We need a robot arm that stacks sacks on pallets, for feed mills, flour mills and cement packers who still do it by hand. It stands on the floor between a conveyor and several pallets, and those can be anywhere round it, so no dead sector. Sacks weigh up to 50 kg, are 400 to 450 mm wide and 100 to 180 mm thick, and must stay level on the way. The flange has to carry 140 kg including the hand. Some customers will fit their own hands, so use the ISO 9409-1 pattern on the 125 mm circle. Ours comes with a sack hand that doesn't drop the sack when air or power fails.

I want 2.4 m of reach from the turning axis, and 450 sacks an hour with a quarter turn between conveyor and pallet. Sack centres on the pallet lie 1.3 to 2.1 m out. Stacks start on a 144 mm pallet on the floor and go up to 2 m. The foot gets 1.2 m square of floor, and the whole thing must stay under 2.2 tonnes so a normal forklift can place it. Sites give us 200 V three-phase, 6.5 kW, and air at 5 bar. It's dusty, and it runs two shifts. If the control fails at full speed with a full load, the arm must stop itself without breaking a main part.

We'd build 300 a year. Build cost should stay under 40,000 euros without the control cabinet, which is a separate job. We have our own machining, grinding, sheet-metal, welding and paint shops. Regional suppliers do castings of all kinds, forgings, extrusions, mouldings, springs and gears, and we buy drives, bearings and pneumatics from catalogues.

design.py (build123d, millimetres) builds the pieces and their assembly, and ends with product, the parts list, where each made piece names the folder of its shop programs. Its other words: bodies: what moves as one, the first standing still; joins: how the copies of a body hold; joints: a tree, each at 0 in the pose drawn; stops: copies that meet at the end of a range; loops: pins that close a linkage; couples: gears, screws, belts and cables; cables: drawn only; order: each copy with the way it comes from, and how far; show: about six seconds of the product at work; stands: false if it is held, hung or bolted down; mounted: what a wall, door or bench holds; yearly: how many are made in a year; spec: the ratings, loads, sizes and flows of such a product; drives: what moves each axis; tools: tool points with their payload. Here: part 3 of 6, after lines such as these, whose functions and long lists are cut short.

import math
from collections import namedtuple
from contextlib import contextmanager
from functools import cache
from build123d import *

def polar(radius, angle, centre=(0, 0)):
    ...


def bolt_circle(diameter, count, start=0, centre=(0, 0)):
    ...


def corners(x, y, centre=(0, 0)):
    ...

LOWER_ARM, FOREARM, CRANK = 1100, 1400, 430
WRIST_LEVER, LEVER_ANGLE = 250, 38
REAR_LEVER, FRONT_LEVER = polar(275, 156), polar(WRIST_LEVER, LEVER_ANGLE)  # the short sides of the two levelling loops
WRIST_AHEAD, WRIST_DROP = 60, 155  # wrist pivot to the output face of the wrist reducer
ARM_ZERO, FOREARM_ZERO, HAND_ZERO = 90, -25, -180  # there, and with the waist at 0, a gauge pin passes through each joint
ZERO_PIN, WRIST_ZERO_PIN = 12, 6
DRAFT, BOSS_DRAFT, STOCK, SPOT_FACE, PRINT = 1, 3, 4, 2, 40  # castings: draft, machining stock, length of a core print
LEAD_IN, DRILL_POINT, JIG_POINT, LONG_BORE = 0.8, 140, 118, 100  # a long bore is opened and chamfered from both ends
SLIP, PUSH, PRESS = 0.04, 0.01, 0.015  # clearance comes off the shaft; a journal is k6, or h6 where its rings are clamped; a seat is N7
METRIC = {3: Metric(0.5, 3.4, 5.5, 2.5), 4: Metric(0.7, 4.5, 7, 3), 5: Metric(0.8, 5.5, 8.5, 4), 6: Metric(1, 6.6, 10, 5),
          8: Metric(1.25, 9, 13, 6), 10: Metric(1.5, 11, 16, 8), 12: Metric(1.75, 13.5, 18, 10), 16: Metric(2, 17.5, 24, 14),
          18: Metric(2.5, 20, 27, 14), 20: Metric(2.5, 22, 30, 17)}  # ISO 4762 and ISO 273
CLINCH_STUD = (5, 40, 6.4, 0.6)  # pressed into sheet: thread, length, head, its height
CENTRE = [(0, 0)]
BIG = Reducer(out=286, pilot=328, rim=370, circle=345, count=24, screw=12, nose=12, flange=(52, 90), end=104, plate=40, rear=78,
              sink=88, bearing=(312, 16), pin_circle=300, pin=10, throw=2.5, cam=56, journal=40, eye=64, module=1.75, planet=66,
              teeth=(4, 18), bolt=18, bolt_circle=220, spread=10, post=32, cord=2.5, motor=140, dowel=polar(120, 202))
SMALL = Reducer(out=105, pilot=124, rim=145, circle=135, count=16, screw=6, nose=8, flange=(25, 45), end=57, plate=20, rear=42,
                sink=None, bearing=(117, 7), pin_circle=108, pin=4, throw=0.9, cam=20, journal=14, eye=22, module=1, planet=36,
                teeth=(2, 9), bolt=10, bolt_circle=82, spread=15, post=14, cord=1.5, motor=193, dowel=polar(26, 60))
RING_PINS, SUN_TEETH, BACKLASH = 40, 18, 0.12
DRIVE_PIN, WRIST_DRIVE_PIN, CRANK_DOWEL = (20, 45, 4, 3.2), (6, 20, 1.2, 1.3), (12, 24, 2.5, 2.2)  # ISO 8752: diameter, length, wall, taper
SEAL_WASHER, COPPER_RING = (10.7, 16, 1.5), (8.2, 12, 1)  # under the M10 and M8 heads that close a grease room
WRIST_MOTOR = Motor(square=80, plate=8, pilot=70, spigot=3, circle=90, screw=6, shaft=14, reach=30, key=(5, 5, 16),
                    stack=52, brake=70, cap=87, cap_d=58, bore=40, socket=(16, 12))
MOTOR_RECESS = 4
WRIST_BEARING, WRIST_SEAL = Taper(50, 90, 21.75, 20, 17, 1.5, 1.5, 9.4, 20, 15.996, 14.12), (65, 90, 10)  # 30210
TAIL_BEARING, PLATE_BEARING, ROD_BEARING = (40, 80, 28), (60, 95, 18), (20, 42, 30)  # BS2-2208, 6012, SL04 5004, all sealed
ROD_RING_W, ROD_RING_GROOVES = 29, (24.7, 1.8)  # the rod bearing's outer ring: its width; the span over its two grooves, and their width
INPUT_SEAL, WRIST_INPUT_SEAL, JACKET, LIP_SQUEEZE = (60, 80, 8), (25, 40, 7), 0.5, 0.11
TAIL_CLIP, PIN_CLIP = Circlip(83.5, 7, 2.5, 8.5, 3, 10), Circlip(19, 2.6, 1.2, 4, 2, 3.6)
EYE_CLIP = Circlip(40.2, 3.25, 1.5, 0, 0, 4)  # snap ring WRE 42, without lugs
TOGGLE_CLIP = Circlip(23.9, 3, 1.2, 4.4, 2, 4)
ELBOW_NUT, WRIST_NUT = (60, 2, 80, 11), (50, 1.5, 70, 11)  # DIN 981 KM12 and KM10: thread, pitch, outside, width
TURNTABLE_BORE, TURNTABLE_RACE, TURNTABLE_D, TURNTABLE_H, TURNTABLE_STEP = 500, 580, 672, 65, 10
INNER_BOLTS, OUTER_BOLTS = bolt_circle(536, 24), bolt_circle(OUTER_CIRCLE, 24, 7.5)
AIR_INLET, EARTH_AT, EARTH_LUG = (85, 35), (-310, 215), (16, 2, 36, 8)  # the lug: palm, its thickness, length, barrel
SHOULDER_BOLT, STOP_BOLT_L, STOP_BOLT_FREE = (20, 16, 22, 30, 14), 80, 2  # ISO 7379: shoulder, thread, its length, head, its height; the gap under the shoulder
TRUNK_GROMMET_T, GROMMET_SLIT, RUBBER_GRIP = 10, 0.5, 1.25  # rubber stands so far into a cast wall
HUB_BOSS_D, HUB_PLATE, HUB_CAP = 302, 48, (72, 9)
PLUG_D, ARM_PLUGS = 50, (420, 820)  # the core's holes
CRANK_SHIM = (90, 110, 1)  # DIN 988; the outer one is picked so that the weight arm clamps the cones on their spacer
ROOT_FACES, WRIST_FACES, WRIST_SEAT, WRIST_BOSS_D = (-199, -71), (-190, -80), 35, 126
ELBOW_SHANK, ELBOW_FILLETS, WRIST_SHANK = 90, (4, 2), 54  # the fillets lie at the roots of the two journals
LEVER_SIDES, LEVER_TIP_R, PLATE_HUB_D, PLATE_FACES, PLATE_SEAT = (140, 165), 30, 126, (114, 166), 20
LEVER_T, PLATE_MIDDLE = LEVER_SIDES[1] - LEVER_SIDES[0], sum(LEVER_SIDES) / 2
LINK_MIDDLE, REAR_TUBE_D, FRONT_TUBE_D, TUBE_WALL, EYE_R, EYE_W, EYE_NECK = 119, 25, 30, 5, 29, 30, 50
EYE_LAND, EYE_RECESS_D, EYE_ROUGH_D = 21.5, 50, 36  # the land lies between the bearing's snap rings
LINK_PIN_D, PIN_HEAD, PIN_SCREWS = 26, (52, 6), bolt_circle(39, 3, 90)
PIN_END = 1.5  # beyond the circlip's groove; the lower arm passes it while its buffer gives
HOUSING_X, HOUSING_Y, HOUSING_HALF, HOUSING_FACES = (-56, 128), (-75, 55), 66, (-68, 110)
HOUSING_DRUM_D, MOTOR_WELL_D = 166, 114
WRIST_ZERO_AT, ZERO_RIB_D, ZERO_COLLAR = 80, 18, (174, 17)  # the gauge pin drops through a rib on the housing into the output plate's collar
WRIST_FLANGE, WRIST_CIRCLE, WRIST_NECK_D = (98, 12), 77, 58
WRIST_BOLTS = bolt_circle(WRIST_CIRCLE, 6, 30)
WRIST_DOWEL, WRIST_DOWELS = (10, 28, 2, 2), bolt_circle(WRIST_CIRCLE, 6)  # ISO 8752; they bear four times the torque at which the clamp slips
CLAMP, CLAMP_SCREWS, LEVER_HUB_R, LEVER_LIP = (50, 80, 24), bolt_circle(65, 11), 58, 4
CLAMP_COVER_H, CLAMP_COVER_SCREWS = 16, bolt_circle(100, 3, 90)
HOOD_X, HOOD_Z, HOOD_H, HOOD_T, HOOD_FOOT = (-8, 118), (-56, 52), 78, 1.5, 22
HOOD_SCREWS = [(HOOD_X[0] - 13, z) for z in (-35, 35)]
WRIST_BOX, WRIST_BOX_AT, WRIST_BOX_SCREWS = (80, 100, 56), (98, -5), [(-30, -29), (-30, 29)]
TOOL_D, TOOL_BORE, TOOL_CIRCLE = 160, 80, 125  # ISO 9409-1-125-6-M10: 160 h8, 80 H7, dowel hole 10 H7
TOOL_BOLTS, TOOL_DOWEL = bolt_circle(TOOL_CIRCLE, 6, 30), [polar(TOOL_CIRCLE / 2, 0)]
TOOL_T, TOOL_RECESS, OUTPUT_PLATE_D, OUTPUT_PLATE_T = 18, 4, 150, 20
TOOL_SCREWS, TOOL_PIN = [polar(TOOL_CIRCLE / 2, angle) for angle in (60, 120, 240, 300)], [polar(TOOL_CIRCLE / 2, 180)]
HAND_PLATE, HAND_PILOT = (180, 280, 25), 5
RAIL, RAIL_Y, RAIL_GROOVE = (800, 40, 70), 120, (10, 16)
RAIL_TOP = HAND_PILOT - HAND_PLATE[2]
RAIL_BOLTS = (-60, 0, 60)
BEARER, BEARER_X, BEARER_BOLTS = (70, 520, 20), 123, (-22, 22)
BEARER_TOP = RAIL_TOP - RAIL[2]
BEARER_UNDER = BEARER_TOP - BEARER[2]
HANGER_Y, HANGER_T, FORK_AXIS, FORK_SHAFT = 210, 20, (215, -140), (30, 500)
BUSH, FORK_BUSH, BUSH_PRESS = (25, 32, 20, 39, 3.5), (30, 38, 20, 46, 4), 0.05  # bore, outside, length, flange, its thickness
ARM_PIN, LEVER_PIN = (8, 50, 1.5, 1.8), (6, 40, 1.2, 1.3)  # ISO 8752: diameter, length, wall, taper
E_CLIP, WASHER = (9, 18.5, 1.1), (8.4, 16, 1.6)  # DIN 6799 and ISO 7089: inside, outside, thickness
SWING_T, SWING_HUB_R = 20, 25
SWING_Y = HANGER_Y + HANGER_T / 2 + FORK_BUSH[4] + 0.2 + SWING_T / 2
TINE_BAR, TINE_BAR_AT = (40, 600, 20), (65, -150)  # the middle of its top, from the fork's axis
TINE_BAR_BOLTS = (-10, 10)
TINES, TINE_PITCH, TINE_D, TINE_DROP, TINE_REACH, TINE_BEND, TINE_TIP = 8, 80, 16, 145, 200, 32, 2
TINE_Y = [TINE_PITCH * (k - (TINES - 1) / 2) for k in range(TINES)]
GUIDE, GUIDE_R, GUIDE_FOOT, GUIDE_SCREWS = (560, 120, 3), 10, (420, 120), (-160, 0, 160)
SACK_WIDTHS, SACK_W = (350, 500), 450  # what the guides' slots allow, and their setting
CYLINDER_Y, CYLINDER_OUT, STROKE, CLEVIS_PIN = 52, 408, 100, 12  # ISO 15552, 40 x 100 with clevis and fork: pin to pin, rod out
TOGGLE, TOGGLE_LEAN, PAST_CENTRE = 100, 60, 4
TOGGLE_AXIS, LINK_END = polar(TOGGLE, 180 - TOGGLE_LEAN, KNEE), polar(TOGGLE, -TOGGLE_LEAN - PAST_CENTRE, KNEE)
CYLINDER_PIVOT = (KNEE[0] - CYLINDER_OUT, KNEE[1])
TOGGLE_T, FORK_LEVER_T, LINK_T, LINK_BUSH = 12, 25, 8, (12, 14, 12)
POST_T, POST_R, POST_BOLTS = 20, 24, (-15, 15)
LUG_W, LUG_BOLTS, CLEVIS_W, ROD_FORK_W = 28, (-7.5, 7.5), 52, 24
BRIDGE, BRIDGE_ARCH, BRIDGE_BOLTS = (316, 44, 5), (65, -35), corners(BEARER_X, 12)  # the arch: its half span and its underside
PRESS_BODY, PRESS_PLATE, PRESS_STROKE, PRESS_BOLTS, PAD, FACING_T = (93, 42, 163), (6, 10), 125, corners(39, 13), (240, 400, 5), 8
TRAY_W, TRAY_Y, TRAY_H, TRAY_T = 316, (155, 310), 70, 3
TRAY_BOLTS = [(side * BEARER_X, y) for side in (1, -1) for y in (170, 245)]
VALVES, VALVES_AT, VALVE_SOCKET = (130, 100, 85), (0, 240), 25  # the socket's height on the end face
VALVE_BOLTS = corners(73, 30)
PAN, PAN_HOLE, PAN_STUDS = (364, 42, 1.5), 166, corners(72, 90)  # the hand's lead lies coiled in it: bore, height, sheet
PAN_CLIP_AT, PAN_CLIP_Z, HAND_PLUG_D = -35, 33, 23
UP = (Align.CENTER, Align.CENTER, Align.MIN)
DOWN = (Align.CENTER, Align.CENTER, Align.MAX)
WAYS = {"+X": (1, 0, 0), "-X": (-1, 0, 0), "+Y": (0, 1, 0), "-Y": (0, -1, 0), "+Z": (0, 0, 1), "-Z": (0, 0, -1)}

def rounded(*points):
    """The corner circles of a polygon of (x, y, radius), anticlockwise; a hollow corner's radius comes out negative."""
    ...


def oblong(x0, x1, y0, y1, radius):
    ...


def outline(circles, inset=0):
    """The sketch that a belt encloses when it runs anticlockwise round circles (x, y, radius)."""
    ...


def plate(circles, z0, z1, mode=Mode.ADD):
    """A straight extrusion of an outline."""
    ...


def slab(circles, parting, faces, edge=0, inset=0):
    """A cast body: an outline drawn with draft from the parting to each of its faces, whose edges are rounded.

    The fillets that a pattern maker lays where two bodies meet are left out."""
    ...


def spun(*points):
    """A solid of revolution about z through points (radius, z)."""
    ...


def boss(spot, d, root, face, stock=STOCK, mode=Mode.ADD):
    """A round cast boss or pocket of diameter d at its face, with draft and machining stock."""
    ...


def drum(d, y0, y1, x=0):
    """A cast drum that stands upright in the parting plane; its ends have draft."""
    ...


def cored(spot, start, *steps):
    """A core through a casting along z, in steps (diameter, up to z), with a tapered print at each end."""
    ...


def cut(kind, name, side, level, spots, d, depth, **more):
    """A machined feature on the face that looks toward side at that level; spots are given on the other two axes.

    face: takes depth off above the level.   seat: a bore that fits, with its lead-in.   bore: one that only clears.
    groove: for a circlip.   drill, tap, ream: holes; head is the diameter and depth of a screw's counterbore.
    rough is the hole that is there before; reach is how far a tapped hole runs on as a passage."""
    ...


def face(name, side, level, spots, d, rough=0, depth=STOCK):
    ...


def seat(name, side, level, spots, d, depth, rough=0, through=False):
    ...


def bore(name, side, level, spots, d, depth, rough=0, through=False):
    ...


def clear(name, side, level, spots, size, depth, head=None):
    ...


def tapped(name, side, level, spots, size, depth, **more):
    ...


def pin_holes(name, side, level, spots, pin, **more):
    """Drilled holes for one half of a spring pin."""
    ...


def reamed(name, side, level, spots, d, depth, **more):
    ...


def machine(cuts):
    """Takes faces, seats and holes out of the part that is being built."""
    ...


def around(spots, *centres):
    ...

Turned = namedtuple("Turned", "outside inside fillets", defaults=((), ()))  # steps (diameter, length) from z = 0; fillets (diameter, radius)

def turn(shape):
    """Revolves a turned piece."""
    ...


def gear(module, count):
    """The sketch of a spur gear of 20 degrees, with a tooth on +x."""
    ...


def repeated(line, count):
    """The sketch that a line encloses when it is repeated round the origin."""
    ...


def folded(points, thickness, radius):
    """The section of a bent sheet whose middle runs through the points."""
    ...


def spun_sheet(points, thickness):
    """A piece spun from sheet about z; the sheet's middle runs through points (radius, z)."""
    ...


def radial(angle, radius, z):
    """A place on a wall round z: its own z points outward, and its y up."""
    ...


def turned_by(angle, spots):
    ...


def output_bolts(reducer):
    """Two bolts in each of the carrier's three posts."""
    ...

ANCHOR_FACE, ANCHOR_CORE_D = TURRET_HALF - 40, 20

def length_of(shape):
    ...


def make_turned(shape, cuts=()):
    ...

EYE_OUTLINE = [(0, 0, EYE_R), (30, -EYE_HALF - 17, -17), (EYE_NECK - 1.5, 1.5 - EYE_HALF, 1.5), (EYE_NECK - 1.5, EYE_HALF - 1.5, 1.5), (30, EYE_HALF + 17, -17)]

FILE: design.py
ROD_EYE_CUTS = [bore("hole", "+Z", EYE_W / 2, CENTRE, EYE_ROUGH_D, EYE_W, through=True),
                *[bore("ring recess", side, WAYS[side][2] * EYE_W / 2, CENTRE, EYE_RECESS_D, (EYE_W - EYE_LAND) / 2, EYE_ROUGH_D) for side in ("+Z", "-Z")],
                seat("eye seat", "+Z", EYE_LAND / 2, CENTRE, ROD_BEARING[1] - 2 * PRESS, EYE_LAND, EYE_ROUGH_D, through=True)]


def make_rod_eye():
    with BuildPart() as eye:
        plate(EYE_OUTLINE, -EYE_W / 2, EYE_W / 2)
        machine(ROD_EYE_CUTS)
    return eye.part


def make_tube(d, centres):
    with BuildPart() as tube:
        with BuildSketch(Plane.YZ.offset(EYE_NECK)):
            Circle(d / 2)
            Circle(d / 2 - TUBE_WALL, mode=Mode.SUBTRACT)
        extrude(amount=centres - 2 * EYE_NECK)
    return tube.part


def make_rear_tube():
    return make_tube(REAR_TUBE_D, LOWER_ARM)


def make_front_tube():
    return make_tube(FRONT_TUBE_D, FOREARM)


def link_pin_shape(face_level):
    """Head, body, the bearing's journal and a circlip groove, from the face on which the head bears."""
    journal, width = ROD_BEARING[0] + PRESS / 1.5, ROD_BEARING[2]
    return Turned([PIN_HEAD, (LINK_PIN_D - SLIP, face_level - LINK_MIDDLE - width / 2), (journal, width), (PIN_CLIP.groove, PIN_CLIP.thick + 0.1), (journal, PIN_END)])


LINK_PIN, ANCHOR_PIN = link_pin_shape(LEVER_SIDES[1]), link_pin_shape(ANCHOR_FACE)
LINK_PIN_CUTS = [clear("keeper screws", "-Z", 0, [(x, -y) for x, y in PIN_SCREWS], 5, PIN_HEAD[1])]


def make_link_pin():
    return make_turned(LINK_PIN, LINK_PIN_CUTS)


def make_anchor_pin():
    return make_turned(ANCHOR_PIN, LINK_PIN_CUTS)


# ======== Wrist

WRIST_AXIS = [(WRIST_AHEAD, 0)]
HOUSING_UNDER, HOUSING_DRUM_TOP, MOTOR_SEAT = SMALL.flange[1] - WRIST_DROP, HOUSING_Y[0] + 14, SMALL.motor - WRIST_DROP
HOUSING_SPAN, SHAFT_SEAT = HOUSING_FACES[1] - HOUSING_FACES[0], 96
SHAFT_CORE_D, SHAFT_RELIEF_D, GEAR_CORE_D, GEAR_NECK_D, SEAL_CORE_D, WELL_CORE_D = 48, 58, 100, 30, 36, 106
WRIST_SEAL_SEAT = MOTOR_SEAT - 15
WRIST_PORT = (WRIST_AHEAD - HOUSING_DRUM_D / 2, HOUSING_UNDER + 20)
WRIST_HOUSING_CUTS = [
    face("left boss", "-Z", HOUSING_FACES[0], CENTRE, 90),
    face("right boss", "+Z", HOUSING_FACES[1], CENTRE, WRIST_FLANGE[0] + 12, SHAFT_RELIEF_D),
    seat("wrist shaft", "-Z", HOUSING_FACES[0], CENTRE, WRIST_SHANK, SHAFT_SEAT, SHAFT_CORE_D, through=True),
    tapped("shaft screws", "+Z", HOUSING_FACES[1], WRIST_BOLTS, 8, 21),
    cut("drill", "shaft dowels", "+Z", HOUSING_FACES[1], WRIST_DOWELS, WRIST_DOWEL[0], WRIST_DOWEL[1] - WRIST_FLANGE[1] + 1),
    tapped("terminal box screws", "+Z", HOUSING_HALF, around(WRIST_BOX_SCREWS, WRIST_BOX_AT), 5, 11),
    face("underside", "-Y", HOUSING_UNDER, WRIST_AXIS, 2 * WRIST_ZERO_AT + ZERO_RIB_D + 10, GEAR_CORE_D),
    seat("reducer pilot", "-Y", HOUSING_UNDER, WRIST_AXIS, SMALL.pilot, 13, GEAR_CORE_D),
    bore("grease room", "-Y", HOUSING_UNDER + 13, WRIST_AXIS, 112, 14, GEAR_CORE_D),
    tapped("reducer screws", "-Y", HOUSING_UNDER, around(bolt_circle(SMALL.circle, SMALL.count, 180 / SMALL.count), *WRIST_AXIS), SMALL.screw, 18),
    face("top", "+Y", HOUSING_Y[1], [(sum(HOUSING_X) / 2, 0)], 240),
    bore("motor well", "+Y", HOUSING_Y[1], WRIST_AXIS, MOTOR_WELL_D, HOUSING_Y[1] - MOTOR_SEAT, SEAL_CORE_D),
    seat("motor pilot", "+Y", MOTOR_SEAT, WRIST_AXIS, WRIST_MOTOR.pilot, MOTOR_RECESS, SEAL_CORE_D),
    seat("seal seat", "+Y", MOTOR_SEAT - MOTOR_RECESS, WRIST_AXIS, WRIST_INPUT_SEAL[1], MOTOR_SEAT - MOTOR_RECESS - WRIST_SEAL_SEAT, SEAL_CORE_D),
    tapped("motor screws", "+Y", MOTOR_SEAT, around(bolt_circle(WRIST_MOTOR.circle, 4, 45), *WRIST_AXIS), WRIST_MOTOR.screw, 15),
    tapped("hood screws", "+Y", HOUSING_Y[1], HOOD_SCREWS, 5, 13)]
WRIST_HOUSING_HOLES = [tapped("grease port", "-X", WRIST_PORT[0], [(WRIST_PORT[1], 0)], 6, 28, through=True),
                       reamed("zero pin", "-Y", HOUSING_UNDER, [(WRIST_AHEAD + WRIST_ZERO_AT, 0)], WRIST_ZERO_PIN, HOUSING_DRUM_TOP - HOUSING_UNDER, through=True)]


@cache
def wrist_housing_skin():
    (back, front), (low, high) = HOUSING_X, HOUSING_Y
    with BuildPart() as skin:
        add(slab(rounded((back, low, 60), (front, low, 12), (front, high + STOCK, 12), (back, high + STOCK, 28)), 0, (-HOUSING_HALF, HOUSING_HALF), edge=8))
        for d, x in ((HOUSING_DRUM_D, WRIST_AHEAD), (ZERO_RIB_D, WRIST_AHEAD + WRIST_ZERO_AT)):
            add(drum(d, HOUSING_UNDER - STOCK, HOUSING_DRUM_TOP, x))
        boss((0, 0), 80, -HOUSING_HALF, HOUSING_FACES[0])
        boss((0, 0), WRIST_FLANGE[0] + 2, HOUSING_HALF - 10, HOUSING_FACES[1])
    return skin.part


@cache
def wrist_shaft_core():
    with BuildPart() as core:
        cored((0, 0), HOUSING_FACES[0] - STOCK, (SHAFT_CORE_D, HOUSING_FACES[0] + SHAFT_SEAT), (SHAFT_RELIEF_D, HOUSING_FACES[1] + STOCK))
    return core.part


@cache
def wrist_gear_core():
    """The closed room round the input gear, between motor and reducer."""
    roof = WRIST_SEAL_SEAT - 15
    with BuildPart() as core:
        add(slab(oblong(WRIST_SHANK / 2 + 11, HOUSING_X[1] - 14, -55, roof, 10), 0, (20 - HOUSING_HALF, HOUSING_HALF - 20), edge=8))
        for d, low, high in ((GEAR_CORE_D, HOUSING_UNDER - PRINT, -42), (GEAR_NECK_D, 0, MOTOR_SEAT), (SEAL_CORE_D, roof + 8, HOUSING_Y[1]),
                             (WELL_CORE_D, MOTOR_SEAT + STOCK, HOUSING_Y[1] + PRINT)):
            add(drum(d, low, high, WRIST_AHEAD))
    return core.part


def make_wrist_housing():
    with BuildPart() as housing:
        add(wrist_housing_skin())
        add([wrist_shaft_core(), wrist_gear_core()], mode=Mode.SUBTRACT)
        machine(WRIST_HOUSING_CUTS + WRIST_HOUSING_HOLES)
    return housing.part


WRIST_NUT_SEAT = WRIST_FACES[0] + WRIST_SEAT - WRIST_BEARING[2]
CLAMP_SEAT = LEVER_SIDES[0] + LEVER_LIP
WRIST_SHAFT_END = WRIST_NUT_SEAT - 13
WRIST_SHAFT = Turned([(WRIST_NUT[0], 14), (WRIST_NUT[0] - 2.4, 3), (WRIST_BEARING.bore - PUSH, HOUSING_FACES[0] - WRIST_NUT_SEAT - 3), (WRIST_SHANK - SLIP, HOUSING_SPAN - 1),
                      WRIST_FLANGE, (WRIST_NECK_D - SLIP, CLAMP_SEAT - HOUSING_FACES[1] - WRIST_FLANGE[1]), (CLAMP[0] - SLIP / 2, CLAMP[2])])
WRIST_FLANGE_TOP = HOUSING_FACES[1] + WRIST_FLANGE[1]
WRIST_SHAFT_CUTS = [clear("flange screws", "+Z", WRIST_FLANGE_TOP - WRIST_SHAFT_END, WRIST_BOLTS, 8, WRIST_FLANGE[1]),
                    cut("drill", "dowels", "+Z", WRIST_FLANGE_TOP - WRIST_SHAFT_END, WRIST_DOWELS, WRIST_DOWEL[0], WRIST_FLANGE[1], through=True)]


def make_wrist_shaft():
    return make_turned(WRIST_SHAFT, WRIST_SHAFT_CUTS)


WRIST_LEVER_OUTLINE = [(0, 0, LEVER_HUB_R), (WRIST_LEVER, 0, LEVER_TIP_R - 2)]

WRIST_LEVER_CUTS = [seat("clamp seat", "+Z", LEVER_T, CENTRE, CLAMP[1], LEVER_T - LEVER_LIP, WRIST_NECK_D - 4),
                    seat("pilot", "+Z", LEVER_LIP, CENTRE, WRIST_NECK_D, LEVER_LIP, WRIST_NECK_D - 4, through=True),
                    seat("pin seat", "+Z", LEVER_T, [(WRIST_LEVER, 0)], LINK_PIN_D, LEVER_T, LINK_PIN_D - 3, through=True),
                    tapped("pin and cover screws", "+Z", LEVER_T, turned_by(-LEVER_ANGLE, around(PIN_SCREWS, FRONT_LEVER) + CLAMP_COVER_SCREWS), 5, 13)]


def make_wrist_lever():
    with BuildPart() as lever:
        plate(WRIST_LEVER_OUTLINE, 0, LEVER_T)
        machine(WRIST_LEVER_CUTS)
    return lever.part


CLAMP_COVER = Turned([(2 * LEVER_HUB_R, CLAMP_COVER_H)], [(CLAMP[1] + 2, CLAMP_COVER_H - 3), (0, 3)])
CLAMP_COVER_CUTS = [clear("screws", "+Z", CLAMP_COVER_H, CLAMP_COVER_SCREWS, 5, CLAMP_COVER_H, head=6)]


def make_clamp_cover():
    return make_turned(CLAMP_COVER, CLAMP_COVER_CUTS)


HOOD_LINE = [(HOOD_X[0] - HOOD_FOOT, HOOD_T / 2), (HOOD_X[0], HOOD_T / 2), (HOOD_X[0], HOOD_H), (HOOD_X[1], HOOD_H), (HOOD_X[1], 0)]


def make_motor_hood():
    with BuildPart() as hood:
        extrude(Pos(0, 0, HOOD_Z[0]) * folded(HOOD_LINE, HOOD_T, 2 * HOOD_T), HOOD_Z[1] - HOOD_Z[0], dir=(0, 0, 1))
        machine([clear("screws", "+Y", HOOD_T, HOOD_SCREWS, 5, HOOD_T)])
    return hood.part


OUTPUT_PLATE = Turned([(OUTPUT_PLATE_D - SLIP, OUTPUT_PLATE_T + TOOL_RECESS - ZERO_COLLAR[1]), ZERO_COLLAR], [(0, OUTPUT_PLATE_T), (SMALL.out, TOOL_RECESS)])
WRIST_DRAIN, WRIST_DRAIN_TURN = (40, 13), Rot(0, 0, 135)  # under a planet gear: its distance from the axis, its height in the plate, and its side
OUTPUT_PLATE_CUTS = [cut("drill", "reducer bolts", "-Z", 0, output_bolts(SMALL), SMALL.bolt + 0.5, OUTPUT_PLATE_T, through=True, head=(18, 11 + SEAL_WASHER[2]))]
OUTPUT_PLATE_HOLES = [tapped("flange screws", "-Z", 0, TOOL_SCREWS, 10, OUTPUT_PLATE_T + TOOL_RECESS, through=True),
                      pin_holes("flange pin", "-Z", 0, TOOL_PIN, WRIST_DRIVE_PIN),
                      pin_holes("drive pin", "+Z", OUTPUT_PLATE_T, [SMALL.dowel], WRIST_DRIVE_PIN),
                      reamed("zero pin", "+Z", OUTPUT_PLATE_T + TOOL_RECESS, [polar(WRIST_ZERO_AT, -HAND_ZERO)], WRIST_ZERO_PIN, ZERO_COLLAR[1], through=True)]
WRIST_DRAIN_HOLES = [cut("drill", "grease way", "+Z", OUTPUT_PLATE_T, [(WRIST_DRAIN[0], 0)], 6, OUTPUT_PLATE_T - WRIST_DRAIN[1] + 3, point=JIG_POINT),
                     tapped("drain port", "+X", ZERO_COLLAR[0] / 2, [(0, WRIST_DRAIN[1])], 6, 10, reach=ZERO_COLLAR[0] / 2 - WRIST_DRAIN[0], point=JIG_POINT)]


def make_output_plate():
    with BuildPart() as output:
        turn(OUTPUT_PLATE)
        machine(OUTPUT_PLATE_CUTS + OUTPUT_PLATE_HOLES)
        with Locations(WRIST_DRAIN_TURN):
            machine(WRIST_DRAIN_HOLES)
    return output.part


TOOL_FLANGE = Turned([(TOOL_D - 0.75 * SLIP, TOOL_T + TOOL_RECESS)], [(TOOL_BORE, TOOL_T), (OUTPUT_PLATE_D, TOOL_RECESS)])
TOOL_FLANGE_CUTS = [clear("plate screws", "-Z", 0, TOOL_SCREWS, 10, TOOL_T, head=11),
                    tapped("hand screws", "-Z", 0, TOOL_BOLTS, 10, TOOL_T, through=True),
                    reamed("dowel", "-Z", 0, TOOL_DOWEL, 10, 12),
                    cut("drill", "plate pin", "-Z", 0, TOOL_PIN, WRIST_DRIVE_PIN[0], TOOL_T, through=True)]


def make_tool_flange():
    return make_turned(TOOL_FLANGE, TOOL_FLANGE_CUTS)


# ======== Hand

RAIL_SPOTS = [(x, side * RAIL_Y) for side in (1, -1) for x in RAIL_BOLTS]
HAND_PLATE_CUTS = [seat("flange pilot", "+Z", HAND_PILOT, CENTRE, TOOL_D + 0.2, HAND_PILOT),
                   reamed("dowel", "+Z", 0, TOOL_DOWEL, 10, 10),
                   clear("flange screws", "-Z", RAIL_TOP, TOOL_BOLTS, 10, -RAIL_TOP, head=11),
                   tapped("rail screws", "-Z", RAIL_TOP, RAIL_SPOTS, 8, HAND_PLATE[2], through=True),
                   clear("pan studs", "+Z", HAND_PILOT, PAN_STUDS, CLINCH_STUD[0], HAND_PLATE[2])]
HAND_PLATE_OUTLINE = oblong(-HAND_PLATE[0] / 2, HAND_PLATE[0] / 2, -HAND_PLATE[1] / 2, HAND_PLATE[1] / 2, 10)


def make_hand_plate():
    with BuildPart() as top:
        plate(HAND_PLATE_OUTLINE, RAIL_TOP, HAND_PILOT)
        machine(HAND_PLATE_CUTS)
    return top.part


PAN_LINE = [(PAN_HOLE / 2, -PAN[2] / 2), ((PAN[0] + PAN[2]) / 2, -PAN[2] / 2), ((PAN[0] + PAN[2]) / 2, PAN[1] - PAN[2])]
PAN_CLIP_FACE = radial(PAN_CLIP_AT, PAN[0] / 2 + PAN[2], PAN_CLIP_Z - PAN[2])
CABLE_PAN_CUTS = [cut("drill", "studs", "+Z", 0, PAN_STUDS, CLINCH_STUD[0], PAN[2], through=True)]
PAN_CLIP_HOLE = clear("clip", "+Z", 0, CENTRE, 5, PAN[2])


def make_cable_pan():
    with BuildPart() as pan:
        spun_sheet(PAN_LINE, PAN[2])
        machine(CABLE_PAN_CUTS)
        with Locations(PAN_CLIP_FACE):
            machine([PAN_CLIP_HOLE])
    return pan.part


POST_SPOTS = [(end * TOGGLE_AXIS[0] + x, 0) for end in (1, -1) for x in POST_BOLTS]
RAIL_CUTS = [clear("bearer screws", "+Z", RAIL[2] / 2, [(side * BEARER_X + x, 0) for side in (1, -1) for x in BEARER_BOLTS], 8, RAIL[2]),
             clear("plate screws", "+Z", RAIL[2] / 2, [(x, 0) for x in RAIL_BOLTS], 8, RAIL[2]),
             clear("post screws", "+Z", RAIL[2] / 2, POST_SPOTS, 8, RAIL[2])]


def rail_section():
    """An extruded bar with two grooves in each side."""
    y, z, (deep, wide) = RAIL[1] / 2, RAIL[2] / 2, RAIL_GROOVE
    side = [(y, -z), *[p for at in (-z / 2 + 2, z / 2 - 2) for p in ((y, at - wide / 2), (y - deep, at - wide / 2), (y - deep, at + wide / 2), (y, at + wide / 2))], (y, z)]
    return side + [(-a, -b) for a, b in side]


def make_rail():
    with BuildPart() as rail:
        with BuildSketch(Plane.YZ):
            Polygon(*rail_section(), align=None)
        extrude(amount=RAIL[0] / 2, both=True)
        machine(RAIL_CUTS)
    return rail.part


LUG_SPOTS = [(-CYLINDER_PIVOT[0], y - CYLINDER_Y) for y in LUG_BOLTS]
BEARER_CUTS = [tapped("rail screws", "+Z", BEARER_TOP, corners(BEARER_BOLTS[1], RAIL_Y, (BEARER_X, 0)), 8, BEARER[2], through=True),
               clear("hanger screws", "+Z", BEARER_TOP, corners(BEARER_BOLTS[1], HANGER_Y, (BEARER_X, 0)), 8, BEARER[2], head=9),
               clear("lug screws", "+Z", BEARER_TOP, LUG_SPOTS, 6, BEARER[2]),
               tapped("bridge and tray screws", "+Z", BEARER_TOP, [(BEARER_X, side * y) for side in (1, -1) for _, y in (BRIDGE_BOLTS[0], *TRAY_BOLTS[:2])], 6, BEARER[2], through=True)]


def make_bearer():
    with BuildPart() as bearer:
        with Locations((BEARER_X, 0, BEARER_TOP)):
            Box(*BEARER, align=DOWN)
        machine(BEARER_CUTS)
    return bearer.part


HANGER_TOP, HANGER_AT = BEARER_UNDER - FORK_AXIS[1], BEARER_X - FORK_AXIS[0]
HANGER_OUTLINE = [(0, 0, HANGER_TOP), (HANGER_AT - BEARER[0] / 2 + 3, HANGER_TOP - 3, 3), (HANGER_AT - BEARER[0] / 2 + 15, -5, 15)]
HANGER_CUTS = [seat("bush seat", "+Z", HANGER_T / 2, CENTRE, FORK_BUSH[1], HANGER_T, FORK_BUSH[1] - 3, through=True),
               tapped("screws", "+Y", HANGER_TOP, [(HANGER_AT + x, 0) for x in BEARER_BOLTS], 8, 22)]


def make_hanger():
    with BuildPart() as hanger:
        plate(HANGER_OUTLINE, -HANGER_T / 2, HANGER_T / 2)
        machine(HANGER_CUTS)
    return hanger.part


SWING_X, SWING_Z = TINE_BAR_AT
SWING_OUTLINE = [(0, 0, SWING_HUB_R), (SWING_X - 80, SWING_Z + 25, -60), (SWING_X - 17, SWING_Z + 3, 3), (SWING_X + 17, SWING_Z + 3, 3), (SWING_X - 40, SWING_Z + 30, 60)]
SWING_ARM_CUTS = [seat("shaft seat", "+Z", SWING_T / 2, CENTRE, FORK_SHAFT[0], SWING_T, through=True)]
SWING_ARM_HOLES = [tapped("tine bar screws", "-Y", SWING_Z, [(SWING_X + x, 0) for x in TINE_BAR_BOLTS], 8, 23),
                   cut("drill", "cross pin", "-X", -SWING_HUB_R - 1, CENTRE, ARM_PIN[0], 2 * SWING_HUB_R + 12, through=True)]


def make_swing_arm():
    with BuildPart() as arm:
        plate(SWING_OUTLINE, -SWING_T / 2, SWING_T / 2)
        machine(SWING_ARM_CUTS + SWING_ARM_HOLES)
    return arm.part


FORK_SHAFT_SHAPE = Turned([(FORK_SHAFT[0] - 1.5 * SLIP, FORK_SHAFT[1])])
FORK_SHAFT_CUTS = [cut("drill", name, side, FORK_SHAFT[0] / 2, [(0, FORK_SHAFT[1] / 2 - y) for y in places], ARM_PIN[0], FORK_SHAFT[0], through=True)
                   for name, side, places in (("arm pins", "+X", (SWING_Y, -SWING_Y)), ("lever pin", "+Y", [CYLINDER_Y]))]


def make_fork_shaft():
    return make_turned(FORK_SHAFT_SHAPE, FORK_SHAFT_CUTS)


LEVER_TIP = (LINK_END[0] - FORK_AXIS[0], LINK_END[1] - FORK_AXIS[1])
FORK_LEVER_OUTLINE = [(0, 0, SWING_HUB_R), (*LEVER_TIP, 15)]
FORK_LEVER_CUTS = [reamed("bushes", "+Z", FORK_LEVER_T / 2, [LEVER_TIP], LINK_BUSH[1], FORK_LEVER_T, through=True),
                   seat("shaft", "+Z", FORK_LEVER_T / 2, CENTRE, FORK_SHAFT[0], FORK_LEVER_T, through=True),
                   cut("drill", "cross pin", "+Y", SWING_HUB_R + 1, CENTRE, ARM_PIN[0], 2 * SWING_HUB_R + 3, through=True)]


def make_fork_lever():
    with BuildPart() as lever:
        plate(FORK_LEVER_OUTLINE, -FORK_LEVER_T / 2, FORK_LEVER_T / 2)
        machine(FORK_LEVER_CUTS)
    return lever.part


TOGGLE_HUB_R = LEVER_PIN[1] / 2
TOGGLE_LEVER_CUTS = [reamed("bush", "+Z", TOGGLE_T / 2, [(TOGGLE, 0)], LINK_BUSH[1], TOGGLE_T, through=True),
                     reamed("shaft", "+Z", TOGGLE_T / 2, CENTRE, BUSH[0], TOGGLE_T, through=True),
                     cut("drill", "cross pin", "+Y", TOGGLE_HUB_R + 1, CENTRE, LEVER_PIN[0], 2 * TOGGLE_HUB_R + 3, through=True)]
TOGGLE_LINK_CUTS = [reamed("pins", "+Z", LINK_T / 2, [(0, 0), (TOGGLE, 0)], CLEVIS_PIN, LINK_T, through=True)]


def make_toggle_lever():
    with BuildPart() as lever:
        plate([(0, 0, TOGGLE_HUB_R), (TOGGLE, 0, 13)], -TOGGLE_T / 2, TOGGLE_T / 2)
        machine(TOGGLE_LEVER_CUTS)
    return lever.part


def make_toggle_link():
    with BuildPart() as link:
        plate([(0, 0, 13), (TOGGLE, 0, 13)], -LINK_T / 2, LINK_T / 2)
        machine(TOGGLE_LINK_CUTS)
    return link.part


TOGGLE_SPAN = 2 * (RAIL_Y + BUSH[4] + 0.2) + POST_T
TOGGLE_END = [(BUSH[0] - 0.2, 4), (TOGGLE_CLIP.groove, TOGGLE_CLIP.thick + 0.1)]
TOGGLE_SHAFT = Turned([*TOGGLE_END, (BUSH[0] - 1.5 * SLIP, TOGGLE_SPAN), *TOGGLE_END[::-1]])
TOGGLE_SHAFT_CUTS = [cut("drill", "cross pin", "+Y", BUSH[0] / 2, [(0, length_of(TOGGLE_SHAFT) / 2 - CYLINDER_Y)], LEVER_PIN[0], BUSH[0], through=True)]


def make_toggle_shaft():
    return make_turned(TOGGLE_SHAFT, TOGGLE_SHAFT_CUTS)


POST_H = TOGGLE_AXIS[1] - RAIL_TOP
POST_OUTLINE = [(0, 0, POST_R), (3 - POST_R, 3 - POST_H, 3), (POST_R - 3, 3 - POST_H, 3)]
TOGGLE_POST_CUTS = [seat("bush seat", "+Z", POST_T / 2, CENTRE, BUSH[1], POST_T, BUSH[1] - 3, through=True),
                    tapped("screws", "-Y", -POST_H, [(x, 0) for x in POST_BOLTS], 8, 22)]


def make_toggle_post():
    with BuildPart() as post:
        plate(POST_OUTLINE, -POST_T / 2, POST_T / 2)
        machine(TOGGLE_POST_CUTS)
    return post.part


TINE_BAR_CUTS = [cut("drill", "tines", "+Z", 0, [(0, y) for y in TINE_Y], TINE_D + 0.2, TINE_BAR[2], through=True),
                 clear("arm screws", "+Z", 0, corners(TINE_BAR_BOLTS[1], SWING_Y), 8, TINE_BAR[2]),
                 tapped("guide screws", "+Z", 0, [(0, y) for y in GUIDE_SCREWS], 8, TINE_BAR[2], through=True)]


def make_tine_bar():
    with BuildPart() as bar:
        Box(*TINE_BAR, align=DOWN)
        machine(TINE_BAR_CUTS)
    return bar.part


def make_tine():
    with BuildPart() as tine:
        with BuildLine(Plane.XZ):
            FilletPolyline((0, 0), (0, -TINE_DROP), (-TINE_REACH, -TINE_DROP), radius=TINE_BEND)
        with BuildSketch():
            Circle(TINE_D / 2)
        sweep()
        chamfer(tine.faces().filter_by(GeomType.PLANE).edges(), TINE_TIP)
    return tine.part


TINE_X = FORK_AXIS[0] + SWING_X
GUIDE_LINE = [(GUIDE_FOOT[1], GUIDE[2] / 2), (GUIDE[2] / 2, GUIDE[2] / 2), (GUIDE[2] / 2, -GUIDE[1])]
GUIDE_SLOT_AT, GUIDE_SLOT, GUIDE_NECK = TINE_X - sum(SACK_WIDTHS) / 4, (SACK_WIDTHS[1] - SACK_WIDTHS[0]) / 2, 10


def make_sack_guide():
    """Its foot slides on the tine bar, between the swing arms, and is clamped at the sack's width."""
    length, height, thick = GUIDE
    with BuildPart() as guide:
        extrude(Plane.XZ * folded(GUIDE_LINE, thick, thick), GUIDE_FOOT[0] / 2, both=True)
        extrude(Plane.YZ * outline(oblong(-length / 2, length / 2, -height, -GUIDE_NECK, GUIDE_R)), thick, dir=(1, 0, 0))
        with BuildSketch():
            with Locations(*[(GUIDE_SLOT_AT, y) for y in GUIDE_SCREWS]):
                SlotCenterToCenter(GUIDE_SLOT, METRIC[8].clear)
        extrude(amount=thick, mode=Mode.SUBTRACT)
    return guide.part


LUG_H = CYLINDER_PIVOT[1] - BEARER_TOP
LUG_OUTLINE = [(0, 0, LUG_W / 2), (2 - LUG_W / 2, 2 - LUG_H, 2), (LUG_W / 2 - 2, 2 - LUG_H, 2)]
CYLINDER_LUG_CUTS = [reamed("clevis pin", "+Z", LUG_W / 2, CENTRE, CLEVIS_PIN, LUG_W, through=True),
                     tapped("screws", "-Y", -LUG_H, [(0, z) for z in LUG_BOLTS], 6, 14)]


def make_cylinder_lug():
    with BuildPart() as lug:
        plate(LUG_OUTLINE, -LUG_W / 2, LUG_W / 2)
        machine(CYLINDER_LUG_CUTS)
    return lug.part


BRIDGE_HALF = [(BRIDGE_ARCH[0], BRIDGE_ARCH[1] + BRIDGE[2] / 2), (BRIDGE_ARCH[0], BEARER_TOP + BRIDGE[2] / 2), (BRIDGE[0] / 2, BEARER_TOP + BRIDGE[2] / 2)]
BRIDGE_LINE = [(-x, z) for x, z in BRIDGE_HALF[::-1]] + BRIDGE_HALF
BRIDGE_CUTS = [clear("bearer screws", "+Z", BEARER_TOP + BRIDGE[2], BRIDGE_BOLTS, 6, BRIDGE[2]), clear("press screws", "+Z", BRIDGE_ARCH[1] + BRIDGE[2], PRESS_BOLTS, 6, BRIDGE[2])]


def make_bridge():
    with BuildPart() as bridge:
        extrude(Plane.XZ * folded(BRIDGE_LINE, BRIDGE[2], BRIDGE[2]), BRIDGE[1] / 2, both=True)
        machine(BRIDGE_CUTS)
    return bridge.part


def pad_section():
    with BuildSketch() as section:
        RectangleRounded(*PAD[:2], 40)
        with GridLocations(110, 230, 2, 2):
            SlotOverall(110, 50, rotation=90, mode=Mode.SUBTRACT)
    return section.sketch


def make_press_pad():
    with BuildPart() as pad:
        with BuildSketch():
            add(pad_section())
            with Locations(*PRESS_BOLTS):
                Circle(METRIC[6].clear / 2, mode=Mode.SUBTRACT)
        extrude(amount=-PAD[2])
    return pad.part


def make_pad_facing():
    with BuildPart() as facing:
        with BuildSketch():
            add(pad_section())
            RectangleRounded(PRESS_BODY[0] + 10, PRESS_BODY[1] + 10, 10, mode=Mode.SUBTRACT)
        extrude(amount=-FACING_T)
    return facing.part


TRAY_LINE = [(TRAY_Y[0], TRAY_T / 2), (TRAY_Y[1], TRAY_T / 2), (TRAY_Y[1], TRAY_H)]
VALVE_TRAY_CUTS = [clear("bearer screws", "+Z", TRAY_T, TRAY_BOLTS, 6, TRAY_T),
                   clear("valve screws", "+Z", TRAY_T, around(VALVE_BOLTS, VALVES_AT), 5, TRAY_T)]


def make_valve_tray():
    with BuildPart() as tray:
        extrude(Plane.YZ * folded(TRAY_LINE, TRAY_T, TRAY_T), TRAY_W / 2, both=True)
        machine(VALVE_TRAY_CUTS)
    return tray.part


# ======== Bought units

def tube(outside, inside, z0, z1, mode=Mode.ADD):
    add(spun((inside / 2, z0), (outside / 2, z0), (outside / 2, z1), (inside / 2, z1)), mode=mode)


def rods(spots, d, z0, z1, mode=Mode.SUBTRACT):
    with Locations(*[(x, y, z0) for x, y in spots]):
        Cylinder(d / 2, z1 - z0, align=UP, mode=mode)


def hexagon(flats, z0, z1, mode=Mode.ADD):
    with BuildSketch(Plane.XY.offset(z0)) as sketch:
        RegularPolygon(flats / 2, 6, major_radius=False)
    extrude(sketch.sketch, z1 - z0, mode=mode)


def make_screw(size, length):
    head, lead = METRIC[size].head / 2, min(0.12 * size, 0.6)
    with BuildPart() as screw:
        add(spun((0, -length), (size / 2 - lead, -length), (size / 2, lead - length), (size / 2, 0), (head, 0), (head, 0.9 * size), (head - 0.1 * size, size), (0, size)))
        hexagon(METRIC[size].key, 0.45 * size, size, Mode.SUBTRACT)
    return screw.part


def make_set_screw(size, length):
    with BuildPart() as screw:
        Cylinder(size / 2, length, align=DOWN)
        hexagon(size / 2, -size / 2, 0, Mode.SUBTRACT)
    return screw.part


def make_stop_bolt():
    (d, size, thread_l, head, head_h), length = SHOULDER_BOLT, STOP_BOLT_L
    with BuildPart() as bolt:
        add(spun((0, -thread_l), (size / 2, -thread_l), (size / 2, 0), ((d - SLIP) / 2, 0), ((d - SLIP) / 2, length), (head / 2, length), (head / 2, length + head_h), (0, length + head_h)))
        hexagon(d / 2, length + 5, length + head_h, Mode.SUBTRACT)
    return bolt.part


def make_dowel(d, length):
    with BuildPart() as dowel:
        Cylinder(d / 2, length, align=UP)
        chamfer(dowel.edges().filter_by(GeomType.CIRCLE), d / 10)
    return dowel.part


def make_diamond_pin(d, length):
    """Its free half is relieved toward the dowel or spigot that centres the piece, so that it only clocks it: its hole may lie 0.08 nearer or further."""
    with BuildPart() as pin:
        add(make_dowel(d - SLIP, length))
        rods(CENTRE, d + 2 * PRESS, 3, d - 1, Mode.ADD)
        with BuildSketch(Plane.XY.offset(d)):
            Circle(d)
            Polygon((0.36 * d, 0), (0, 0.75 * d), (-0.36 * d, 0), (0, -0.75 * d), align=None, mode=Mode.SUBTRACT)
        extrude(amount=length, mode=Mode.SUBTRACT)
    return pin.part


def make_clinch_stud():
    with BuildPart() as stud:
        Cylinder(CLINCH_STUD[0] / 2, CLINCH_STUD[1], align=DOWN)
        Cylinder(CLINCH_STUD[2] / 2, CLINCH_STUD[3], align=UP)
    return stud.part


def make_spring_pin(size):
    d, length, wall, taper = size
    with BuildPart() as pin:
        Cylinder(d / 2, length, align=DOWN)
        chamfer(pin.edges().filter_by(GeomType.CIRCLE), taper, wall / 2)
        rods(CENTRE, d - 2 * wall, -length, 0)
        with Locations((0, -d / 2)):
            Box(0.12 * d, d, length, align=DOWN, mode=Mode.SUBTRACT)
    return pin.part


def clip_seat(width):
    return width / 2 + 0.2


def make_grooved_pin(width, play):
    """The pin of a clevis of that width, with a groove for an E-clip at each end."""
    near, far = clip_seat(width), clip_seat(width) + E_CLIP[2] + 0.05
    with BuildPart() as pin:
        Cylinder((CLEVIS_PIN - play) / 2, 2 * far + 5)
        chamfer(pin.edges().filter_by(GeomType.CIRCLE), LEAD_IN)
        for side in (1, -1):
            tube(CLEVIS_PIN, E_CLIP[0], side * near, side * far, Mode.SUBTRACT)
    return pin.part


def make_e_clip():
    groove, outside, thick = E_CLIP
    with BuildPart() as clip:
        tube(outside, groove, 0, thick)
        with Locations((outside / 2, 0)):
            Box(outside, 0.85 * groove, 3 * thick, mode=Mode.SUBTRACT)
    return clip.part


def make_washer(size):
    with BuildPart() as washer:
        tube(size[1], size[0], 0, size[2])
    return washer.part


def make_crank_shim():
    return make_washer((CRANK_SHIM[0] + 0.1, *CRANK_SHIM[1:]))


def make_nut():
    with BuildPart() as nut:
        hexagon(8, 0, 6.2)
        add(spun((2.5, 0), (4, 0), (4.7, 0.6), (4.7, 4.1), (4, 4.7), (3.75, 4.7), (3.2, 6.2), (2.5, 6.2)), mode=Mode.INTERSECT)
    return nut.part


def make_earth_lug():
    palm, thick, length, barrel = EARTH_LUG
    with BuildPart() as lug:
        plate([(0, 0, palm / 2), (-length / 2, 0, barrel / 2 - 0.5)], 0, thick)
        with Locations(Plane((-length, 0, barrel / 2 + 0.2), z_dir=(1, 0, 0))):
            Cylinder(barrel / 2, length - palm, align=UP)
        rods(CENTRE, 8.4, 0, thick)
    return lug.part


def make_key(motor):
    width, height, length = motor.key
    with BuildPart() as key:
        with BuildSketch(Plane.YZ.offset(motor.shaft / 2 - 0.6 * height)):
            with Locations((0, length / 2 - motor.key[2] - 9)):
                SlotOverall(length, width, rotation=90)
        extrude(amount=height)
    return key.part


def make_o_ring(bore_d, cord):
    with BuildPart() as ring:
        Torus((bore_d + cord) / 2, cord / 2)
    return ring.part


def make_seal(size, jacket=0, squeeze=0):
    """A lip seal as fitted, or with its jacket's oversize and the share of its section by which the free lip stands in."""
    free = squeeze * (size[1] - size[0]) / 2
    r, outer, w = size[0] / 2, (size[1] + jacket) / 2, size[2]
    with BuildPart() as seal:
        add(spun((r + 1.5, 0), (outer, 0), (outer, w), (outer - 2, w), (outer - 2, 2.5), (r + 3, 2.5), (r + 3, w - 0.5), (r + 1.5, w - 0.5), (r - free, w - 2), (r + 1.5, 2.5)))
    return seal.part


def make_sealing_cap():
    with BuildPart() as cap:
        Cylinder(HUB_CAP[0] / 2, HUB_CAP[1], align=UP)
        rods(CENTRE, HUB_CAP[0] - 5, 2.5, HUB_CAP[1])
    return cap.part


def make_core_plug(d):
    r, grip = d / 2, RUBBER_GRIP * d / PLUG_D
    with BuildPart() as plug:
        add(spun((0, 0), (r - 5, 0), (r - 5, -9), (r - 1.5, -9), (r + grip, -5.5), (r + grip, 0), (r + 4, 0), (r + 2, 2), (0, 2)))
    return plug.part


def roller_cone(size):
    """The middle of the rollers, their half angle, and how far from them and at what height all the cones meet."""
    middle, lean = size.width - 0.53 * size.cone, math.radians(size.lean)
    reach = (size.bore + size.outside) / 4 / math.sin(lean)
    return middle, math.radians(size.angle) - lean, reach, middle - reach * math.cos(lean)


def make_taper_cup(size):
    apex, slope = roller_cone(size)[3], math.tan(math.radians(size.angle))
    with BuildPart() as cup:
        Cylinder(size.outside / 2, size.cup, align=UP)
        fillet(cup.edges().sort_by(Axis.Z)[0], size.cup_r)
        Cone(0.04 - apex * slope, 0.04 + (size.cup - apex) * slope, size.cup, align=UP, mode=Mode.SUBTRACT)
    return cup.part


def make_taper_cone(size):
    """The inner ring with its rollers and their cage."""
    middle, half, reach, apex = roller_cone(size)
    long, front, lean = 0.68 * size.cone, size.width - size.cone, math.radians(size.lean)
    (r_low, low), (r_high, high) = [((z - apex) * math.tan(lean - half) + 0.05, z) for z in (middle - long / 2, middle + long / 2)]
    cage, flare, rib, back = (size.bore + size.outside) / 4 + 0.2 * size.roller, 0.41 * size.cone * math.tan(lean), 0.12 * size.roller, 0.35 * size.roller
    with BuildPart() as cone:
        with Locations((0, 0, middle)):
            Cone(cage - flare, cage + flare, 0.82 * size.cone)
            Cone(cage - flare - rib, cage + flare - rib, 0.82 * size.cone, mode=Mode.SUBTRACT)
        with Locations(*[Rot(0, 0, 360 * k / size.rollers) * Pos(0, 0, apex) * Rot(0, size.lean, 0) * Pos(0, 0, reach) for k in range(size.rollers)]):
            Cone((reach - long / 2) * math.tan(half), (reach + long / 2) * math.tan(half), long)
        add(spun((size.bore / 2, front), (r_low + rib, front), (r_low + rib, low), (r_low, low), (r_high, high), (r_high + back, high),
                 (r_high + back, size.width), (size.bore / 2, size.width)))
        fillet(cone.edges().filter_by(GeomType.CIRCLE).group_by(Axis.Z)[-1].sort_by(SortBy.RADIUS)[0], size.cone_r)
    return cone.part


def ball_track(size, play):
    """The inner ring's rim and the balls or rollers, as one band."""
    r, section, w = size[0] / 2 + play, (size[1] - size[0]) / 2, size[2]
    return [(r + 0.3 * section, 0.25 * w - play), (r + 0.7 * section, 0.4 * w - play), (r + 0.7 * section, 0.6 * w + play), (r + 0.3 * section, 0.75 * w + play)]


def make_inner_ring(size):
    r, w, track = size[0] / 2, size[2], ball_track(size, 0)
    with BuildPart() as ring:
        add(spun((r, 0.6), (r + 0.6, 0), (track[0][0], 0), *track, (track[0][0], w), (r + 0.6, w), (r, w - 0.6)))
    return ring.part


def make_outer_ring(size):
    r, w, track, land = size[1] / 2, size[2], ball_track(size, 0.03), size[1] / 2 - (size[1] - size[0]) / 7
    with BuildPart() as ring:
        add(spun((r, 0), (land, 0), (land, 1), (track[0][0], 1), *track, (track[0][0], w - 1), (land, w - 1), (land, w), (r, w)))
    return ring.part


def make_grooved_outer_ring():
    (_, outside, width), (span, groove) = ROD_BEARING, ROD_RING_GROOVES
    with BuildPart() as ring:
        add(make_outer_ring(ROD_BEARING))
        for side in (1, -1):
            rim, flank = (width + side * ROD_RING_W) / 2, (width + side * span) / 2
            split(bisect_by=Plane((0, 0, rim), z_dir=(0, 0, -side)))
            tube(outside, EYE_CLIP.groove, flank, flank - side * groove, Mode.SUBTRACT)
    return ring.part


def make_snap_ring(size):
    with BuildPart() as ring:
        with BuildSketch():
            Circle(size.groove / 2 + size.back)
            Circle(size.groove / 2, mode=Mode.SUBTRACT)
            Rectangle(size.gap, size.groove, align=(Align.CENTER, Align.MAX), mode=Mode.SUBTRACT)
        extrude(amount=size.thick)
    return ring.part


def make_bore_circlip(size):
    outer = size.groove / 2
    reach, across = outer - size.lug + size.hole, size.gap / 2 + size.hole
    with BuildPart() as clip:
        with BuildSketch() as flat:
            Circle(outer + size.back)
            with Locations((0, -0.2 * size.back)):
                Circle(outer - 0.8 * size.back, mode=Mode.SUBTRACT)
            with Locations(Rot(0, 0, math.degrees(math.asin(across / reach))) * Pos(-size.gap / 4, -outer)):
                Rectangle(2 * size.hole + size.gap / 2, 2 * size.lug)
            mirror(about=Plane.YZ)
            Circle(outer, mode=Mode.INTERSECT)
            Rectangle(size.gap, 2 * outer, align=(Align.CENTER, Align.MAX), mode=Mode.SUBTRACT)
            fillet(flat.vertices(), 0.2 * size.back)
            with Locations(*[(side * across, -math.sqrt(reach ** 2 - across ** 2)) for side in (-1, 1)]):
                Circle(size.hole / 2, mode=Mode.SUBTRACT)
        extrude(amount=size.thick)
    return clip.part


def make_shaft_circlip(size):
    inner, across = size.groove / 2, (size.gap + size.lug) / 2
    with BuildPart() as clip:
        with BuildSketch() as flat:
            with Locations((0, 0.2 * size.back)):
                Circle(inner + 0.8 * size.back)
            with Locations((-across, -0.6 * inner), (across, -0.6 * inner)):
                Rectangle(size.lug, inner + size.lug, align=(Align.CENTER, Align.MAX))
            Circle(inner + size.lug, mode=Mode.INTERSECT)
            Circle(inner, mode=Mode.SUBTRACT)
            Rectangle(size.gap, inner + 2 * size.lug, align=(Align.CENTER, Align.MAX), mode=Mode.SUBTRACT)
            fillet(flat.vertices(), 0.15 * size.back)
            with Locations(*[(side * across, -math.sqrt((inner + size.lug - size.hole) ** 2 - across ** 2)) for side in (-1, 1)]):
                Circle(size.hole / 2, mode=Mode.SUBTRACT)
        extrude(amount=size.thick)
    return clip.part


def make_lock_nut(size):
    thread_d, _, outside, width = size
    with BuildPart() as nut:
        add(spun((thread_d / 2, 0), (outside / 2 - 4.5, 0), (outside / 2, 2.5), (outside / 2, width), (thread_d / 2, width)))
        with PolarLocations(outside / 2, 4):
            Box(6, 7, 2 * width, mode=Mode.SUBTRACT)
    return nut.part


def roller_rows(play):
    """Two rows of crossed rollers, each drawn as one band."""
    r = TURNTABLE_RACE / 2 + play
    return [p for z in (22, 43) for p in ((r, z - 9), (r + 9, z), (r, z + 9))]


def make_turntable_inner_ring():
    top, race = TURNTABLE_H - TURNTABLE_STEP, TURNTABLE_RACE / 2
    with BuildPart() as ring:
        add(spun((TURNTABLE_BORE / 2, 0), (race - SLIP / 4, 0), (race - SLIP / 4, 8), *roller_rows(0), (race, top), (TURNTABLE_BORE / 2, top)))
        machine([clear("screws", "+Z", top, INNER_BOLTS, 12, top, head=13)])
    return ring.part


TURNTABLE_PORT = tapped("grease port", "+Y", TURNTABLE_D / 2, [(0, 32)], 6, 46, through=True)
TURNTABLE_THREADS = tapped("turret screws", "+Z", TURNTABLE_H, OUTER_BOLTS, 12, 30)


def make_turntable_outer_ring():
    race, rim = TURNTABLE_RACE / 2 + 0.05, TURNTABLE_D / 2 - SLIP / 4
    with BuildPart() as ring:
        add(spun((rim, TURNTABLE_STEP), (race, TURNTABLE_STEP), *roller_rows(0.05), (race, TURNTABLE_H), (rim, TURNTABLE_H)))
        machine([TURNTABLE_THREADS, TURNTABLE_PORT])
    return ring.part


def ratio_of(reducer):
    return 1 + RING_PINS * reducer.planet / SUN_TEETH


def crankshafts(reducer):
    return bolt_circle(reducer.module * (SUN_TEETH + reducer.planet), 3)


def disc_levels(reducer):
    middle = (reducer.plate + reducer.rear) / 2
    return (reducer.plate + 0.2, middle - 0.1), (middle + 0.1, reducer.rear - 0.2)


def main_bearing_levels(reducer):
    return reducer.plate - reducer.bearing[1], reducer.rear


def face_ring(reducer):
    """Bore of the O-ring in the output face."""
    return reducer.out - 4.4 * reducer.cord


def pilot_ring(reducer):
    """Bore and height of the O-ring on the case's rear pilot."""
    return reducer.pilot - 1.6 * reducer.cord, (reducer.flange[1] + reducer.end) / 2


def make_reducer_case(reducer, threaded=False):
    pilot, seat_r, bore_r = (reducer.pilot - SLIP) / 2, reducer.bearing[0] / 2, (reducer.pin_circle + 0.2 * reducer.pin) / 2
    (low, high), (ring, ring_z) = reducer.flange, pilot_ring(reducer)
    with BuildPart() as case:
        add(spun((seat_r, reducer.nose), (pilot - 1, reducer.nose), (pilot, reducer.nose + 1), (pilot, low), (reducer.rim / 2, low), (reducer.rim / 2, high), (pilot, high),
                 (pilot, reducer.end - 1), (pilot - 1, reducer.end), (seat_r, reducer.end), (seat_r, reducer.rear), (bore_r, reducer.rear), (bore_r, reducer.plate), (seat_r, reducer.plate)))
        rods(bolt_circle(reducer.pin_circle, RING_PINS), reducer.pin, reducer.plate + 1, reducer.rear - 1, Mode.ADD)
        rods(bolt_circle(reducer.circle, reducer.count), reducer.screw if threaded else METRIC[reducer.screw].clear, low, high)
        tube(reducer.rim, ring, ring_z - 0.66 * reducer.cord, ring_z + 0.66 * reducer.cord, Mode.SUBTRACT)
    return case.part


def carrier_bolts(reducer):
    if reducer.sink:
        return clear("through bolts", "+Z", reducer.end - 2, output_bolts(reducer), reducer.bolt, reducer.end - 2, head=reducer.end - 2 - reducer.sink)
    return tapped("output bolts", "-Z", 0, output_bolts(reducer), reducer.bolt, 18)


def make_reducer_carrier(reducer):
    with BuildPart() as carrier:
        tube(reducer.out - SLIP, reducer.eye, 0, reducer.plate)
        tube(reducer.out - SLIP, reducer.eye, reducer.rear, reducer.end - 2)
        rods(output_bolts(reducer), reducer.post, reducer.plate, reducer.rear, Mode.ADD)
        rods(crankshafts(reducer), reducer.module * (reducer.planet + 3.5), 0, reducer.teeth[1] + 1)
        rods(crankshafts(reducer), reducer.journal, 0, reducer.end)
        middle = face_ring(reducer) + reducer.cord
        tube(middle + 1.32 * reducer.cord, middle - 1.32 * reducer.cord, 0, 0.8 * reducer.cord, Mode.SUBTRACT)
        machine([carrier_bolts(reducer), pin_holes("drive pin", "-Z", 0, [reducer.dowel], DRIVE_PIN if reducer is BIG else WRIST_DRIVE_PIN)])
    return carrier.part


def make_main_bearing(reducer):
    """An angular-contact ball bearing, drawn as one ring."""
    outside, width = reducer.bearing
    middle = (outside + reducer.out) / 2
    with BuildPart() as bearing:
        tube(outside, reducer.out + 0.02, 0, width)
        for z in (0, width - 1):
            tube(middle + width / 3, middle - width / 3, z, z + 1, Mode.SUBTRACT)
    return bearing.part


def output_seal(reducer):
    return reducer.out - SLIP, reducer.bearing[0], main_bearing_levels(reducer)[0] - reducer.nose


def make_crankshaft(reducer):
    """A planet gear and two eccentrics; their needle rollers are drawn with them."""
    with BuildPart() as shaft:
        with BuildSketch(Plane.XY.offset(reducer.teeth[0])):
            add(gear(reducer.module, reducer.planet), rotation=180 / reducer.planet)
        extrude(amount=reducer.teeth[1] - reducer.teeth[0])
        rods(CENTRE, reducer.journal - 0.06, reducer.teeth[1], reducer.end - 4, Mode.ADD)
        rods(CENTRE, reducer.journal + 3, reducer.plate + 0.1, reducer.rear - 0.1, Mode.ADD)
        for side, (low, high) in zip((1, -1), disc_levels(reducer)):
            rods([(side * reducer.throw, 0)], reducer.cam - 0.06, low + 0.8, high - 0.8, Mode.ADD)
    return shaft.part

def make_cycloid_disc(reducer, side):
    """One lobe fewer than there are pins; the second disc's lobes lie opposite the first's."""
    def flank(t):
        ring, throw = reducer.pin_circle / 2, reducer.throw
        pin = Vector(*polar(ring, t)) - Vector(*polar(throw, RING_PINS * t))
        inward = (Vector(*polar(throw * RING_PINS, RING_PINS * t)) - Vector(*polar(ring, t))).normalized()
        return (pin + inward * (reducer.pin / 2 + 0.1)) * side

    lobe, (low, high) = 360 / (RING_PINS - 1), disc_levels(reducer)[side < 0]
    with BuildLine() as one_lobe:
        for a, b in ((-0.06, 0.06), (0.06, 0.22), (0.22, 0.78), (0.78, 0.94)):
            ThreePointArc(*[flank(lobe * f) for f in (a, (a + b) / 2, b)])
    with BuildPart() as disc:
        with BuildSketch(Plane.XY.offset(low)):
            add(repeated(one_lobe, RING_PINS - 1))
            Circle(reducer.eye / 2 + reducer.throw, mode=Mode.SUBTRACT)
            with Locations(*crankshafts(reducer)):
                Circle(reducer.cam / 2, mode=Mode.SUBTRACT)
            with Locations(*output_bolts(reducer)):
                Circle(reducer.post / 2 + reducer.throw + 1.2, mode=Mode.SUBTRACT)
        extrude(amount=high - low, dir=(0, 0, 1))
    return disc.part


def motor_sockets(motor):
    """Diameter, distance of the mouth from the axis, and height of the power socket and the encoder socket."""
    return [(motor.socket[0], 0.48 * motor.square + motor.socket[0] / 2, 0.75 * motor.stack),
            (motor.socket[1], motor.cap_d / 2 + motor.socket[1] * 0.75, (motor.brake + motor.cap) / 2)]


def motor_insides(motor):
    """Outside, bore and heights of what the housing holds."""
    s, d = motor.square, motor.shaft
    return {"front bearing": (2 * d, d + 0.06, 2, motor.plate), "stator": (0.86 * s, motor.bore, motor.plate + 0.06 * motor.stack, 0.86 * motor.stack),
            "rear bearing": (1.4 * d, 0.6 * d + 0.06, 0.92 * motor.stack, motor.stack), "brake": (0.74 * s, 0.6 * d + 1, motor.stack + 1, motor.brake - 4),
            "encoder": (motor.cap_d - 6, 0.25 * d + 1, motor.brake, motor.cap - 4)}


def make_motor_housing(motor):
    inside = motor_insides(motor)
    with BuildPart() as housing:
        with BuildSketch():
            RectangleRounded(motor.square, motor.square, motor.square / 12)
        extrude(amount=motor.plate)
        with BuildSketch() as barrel:
            RegularPolygon(0.48 * motor.square, 8, major_radius=False, rotation=22.5)
            fillet(barrel.vertices(), motor.square / 15)
        extrude(amount=motor.stack)
        rods(CENTRE, 0.84 * motor.square, 0, motor.brake, Mode.ADD)
        rods(CENTRE, motor.cap_d, 0, motor.cap, Mode.ADD)
        fillet(housing.edges().group_by(Axis.Z)[-1], motor.square / 30)
        rods(CENTRE, motor.pilot - SLIP, -motor.spigot, 0, Mode.ADD)
        for d, reach, z in motor_sockets(motor):
            with Locations(Plane((0, 0, z), z_dir=(0, -1, 0))):
                Cylinder(d / 2, reach, align=UP)
        rods(bolt_circle(motor.circle, 4, 45), METRIC[motor.screw].clear, 0, motor.plate)
        rods(CENTRE, motor.shaft + 1, -motor.spigot, motor.brake)
        rods(CENTRE, inside["stator"][0], motor.plate, inside["rear bearing"][2])
        for outside, _, z0, z1 in inside.values():
            rods(CENTRE, outside, z0, z1)
    return housing.part


def make_motor_part(motor, which):
    outside, inside, z0, z1 = motor_insides(motor)[which]
    with BuildPart() as part:
        tube(outside, inside, z0, z1)
        if which == "stator":
            with PolarLocations((outside + 3 * inside) / 8, 12):
                Box((outside - inside) / 2, inside / 10, 2 * z1, mode=Mode.SUBTRACT)
    return part.part
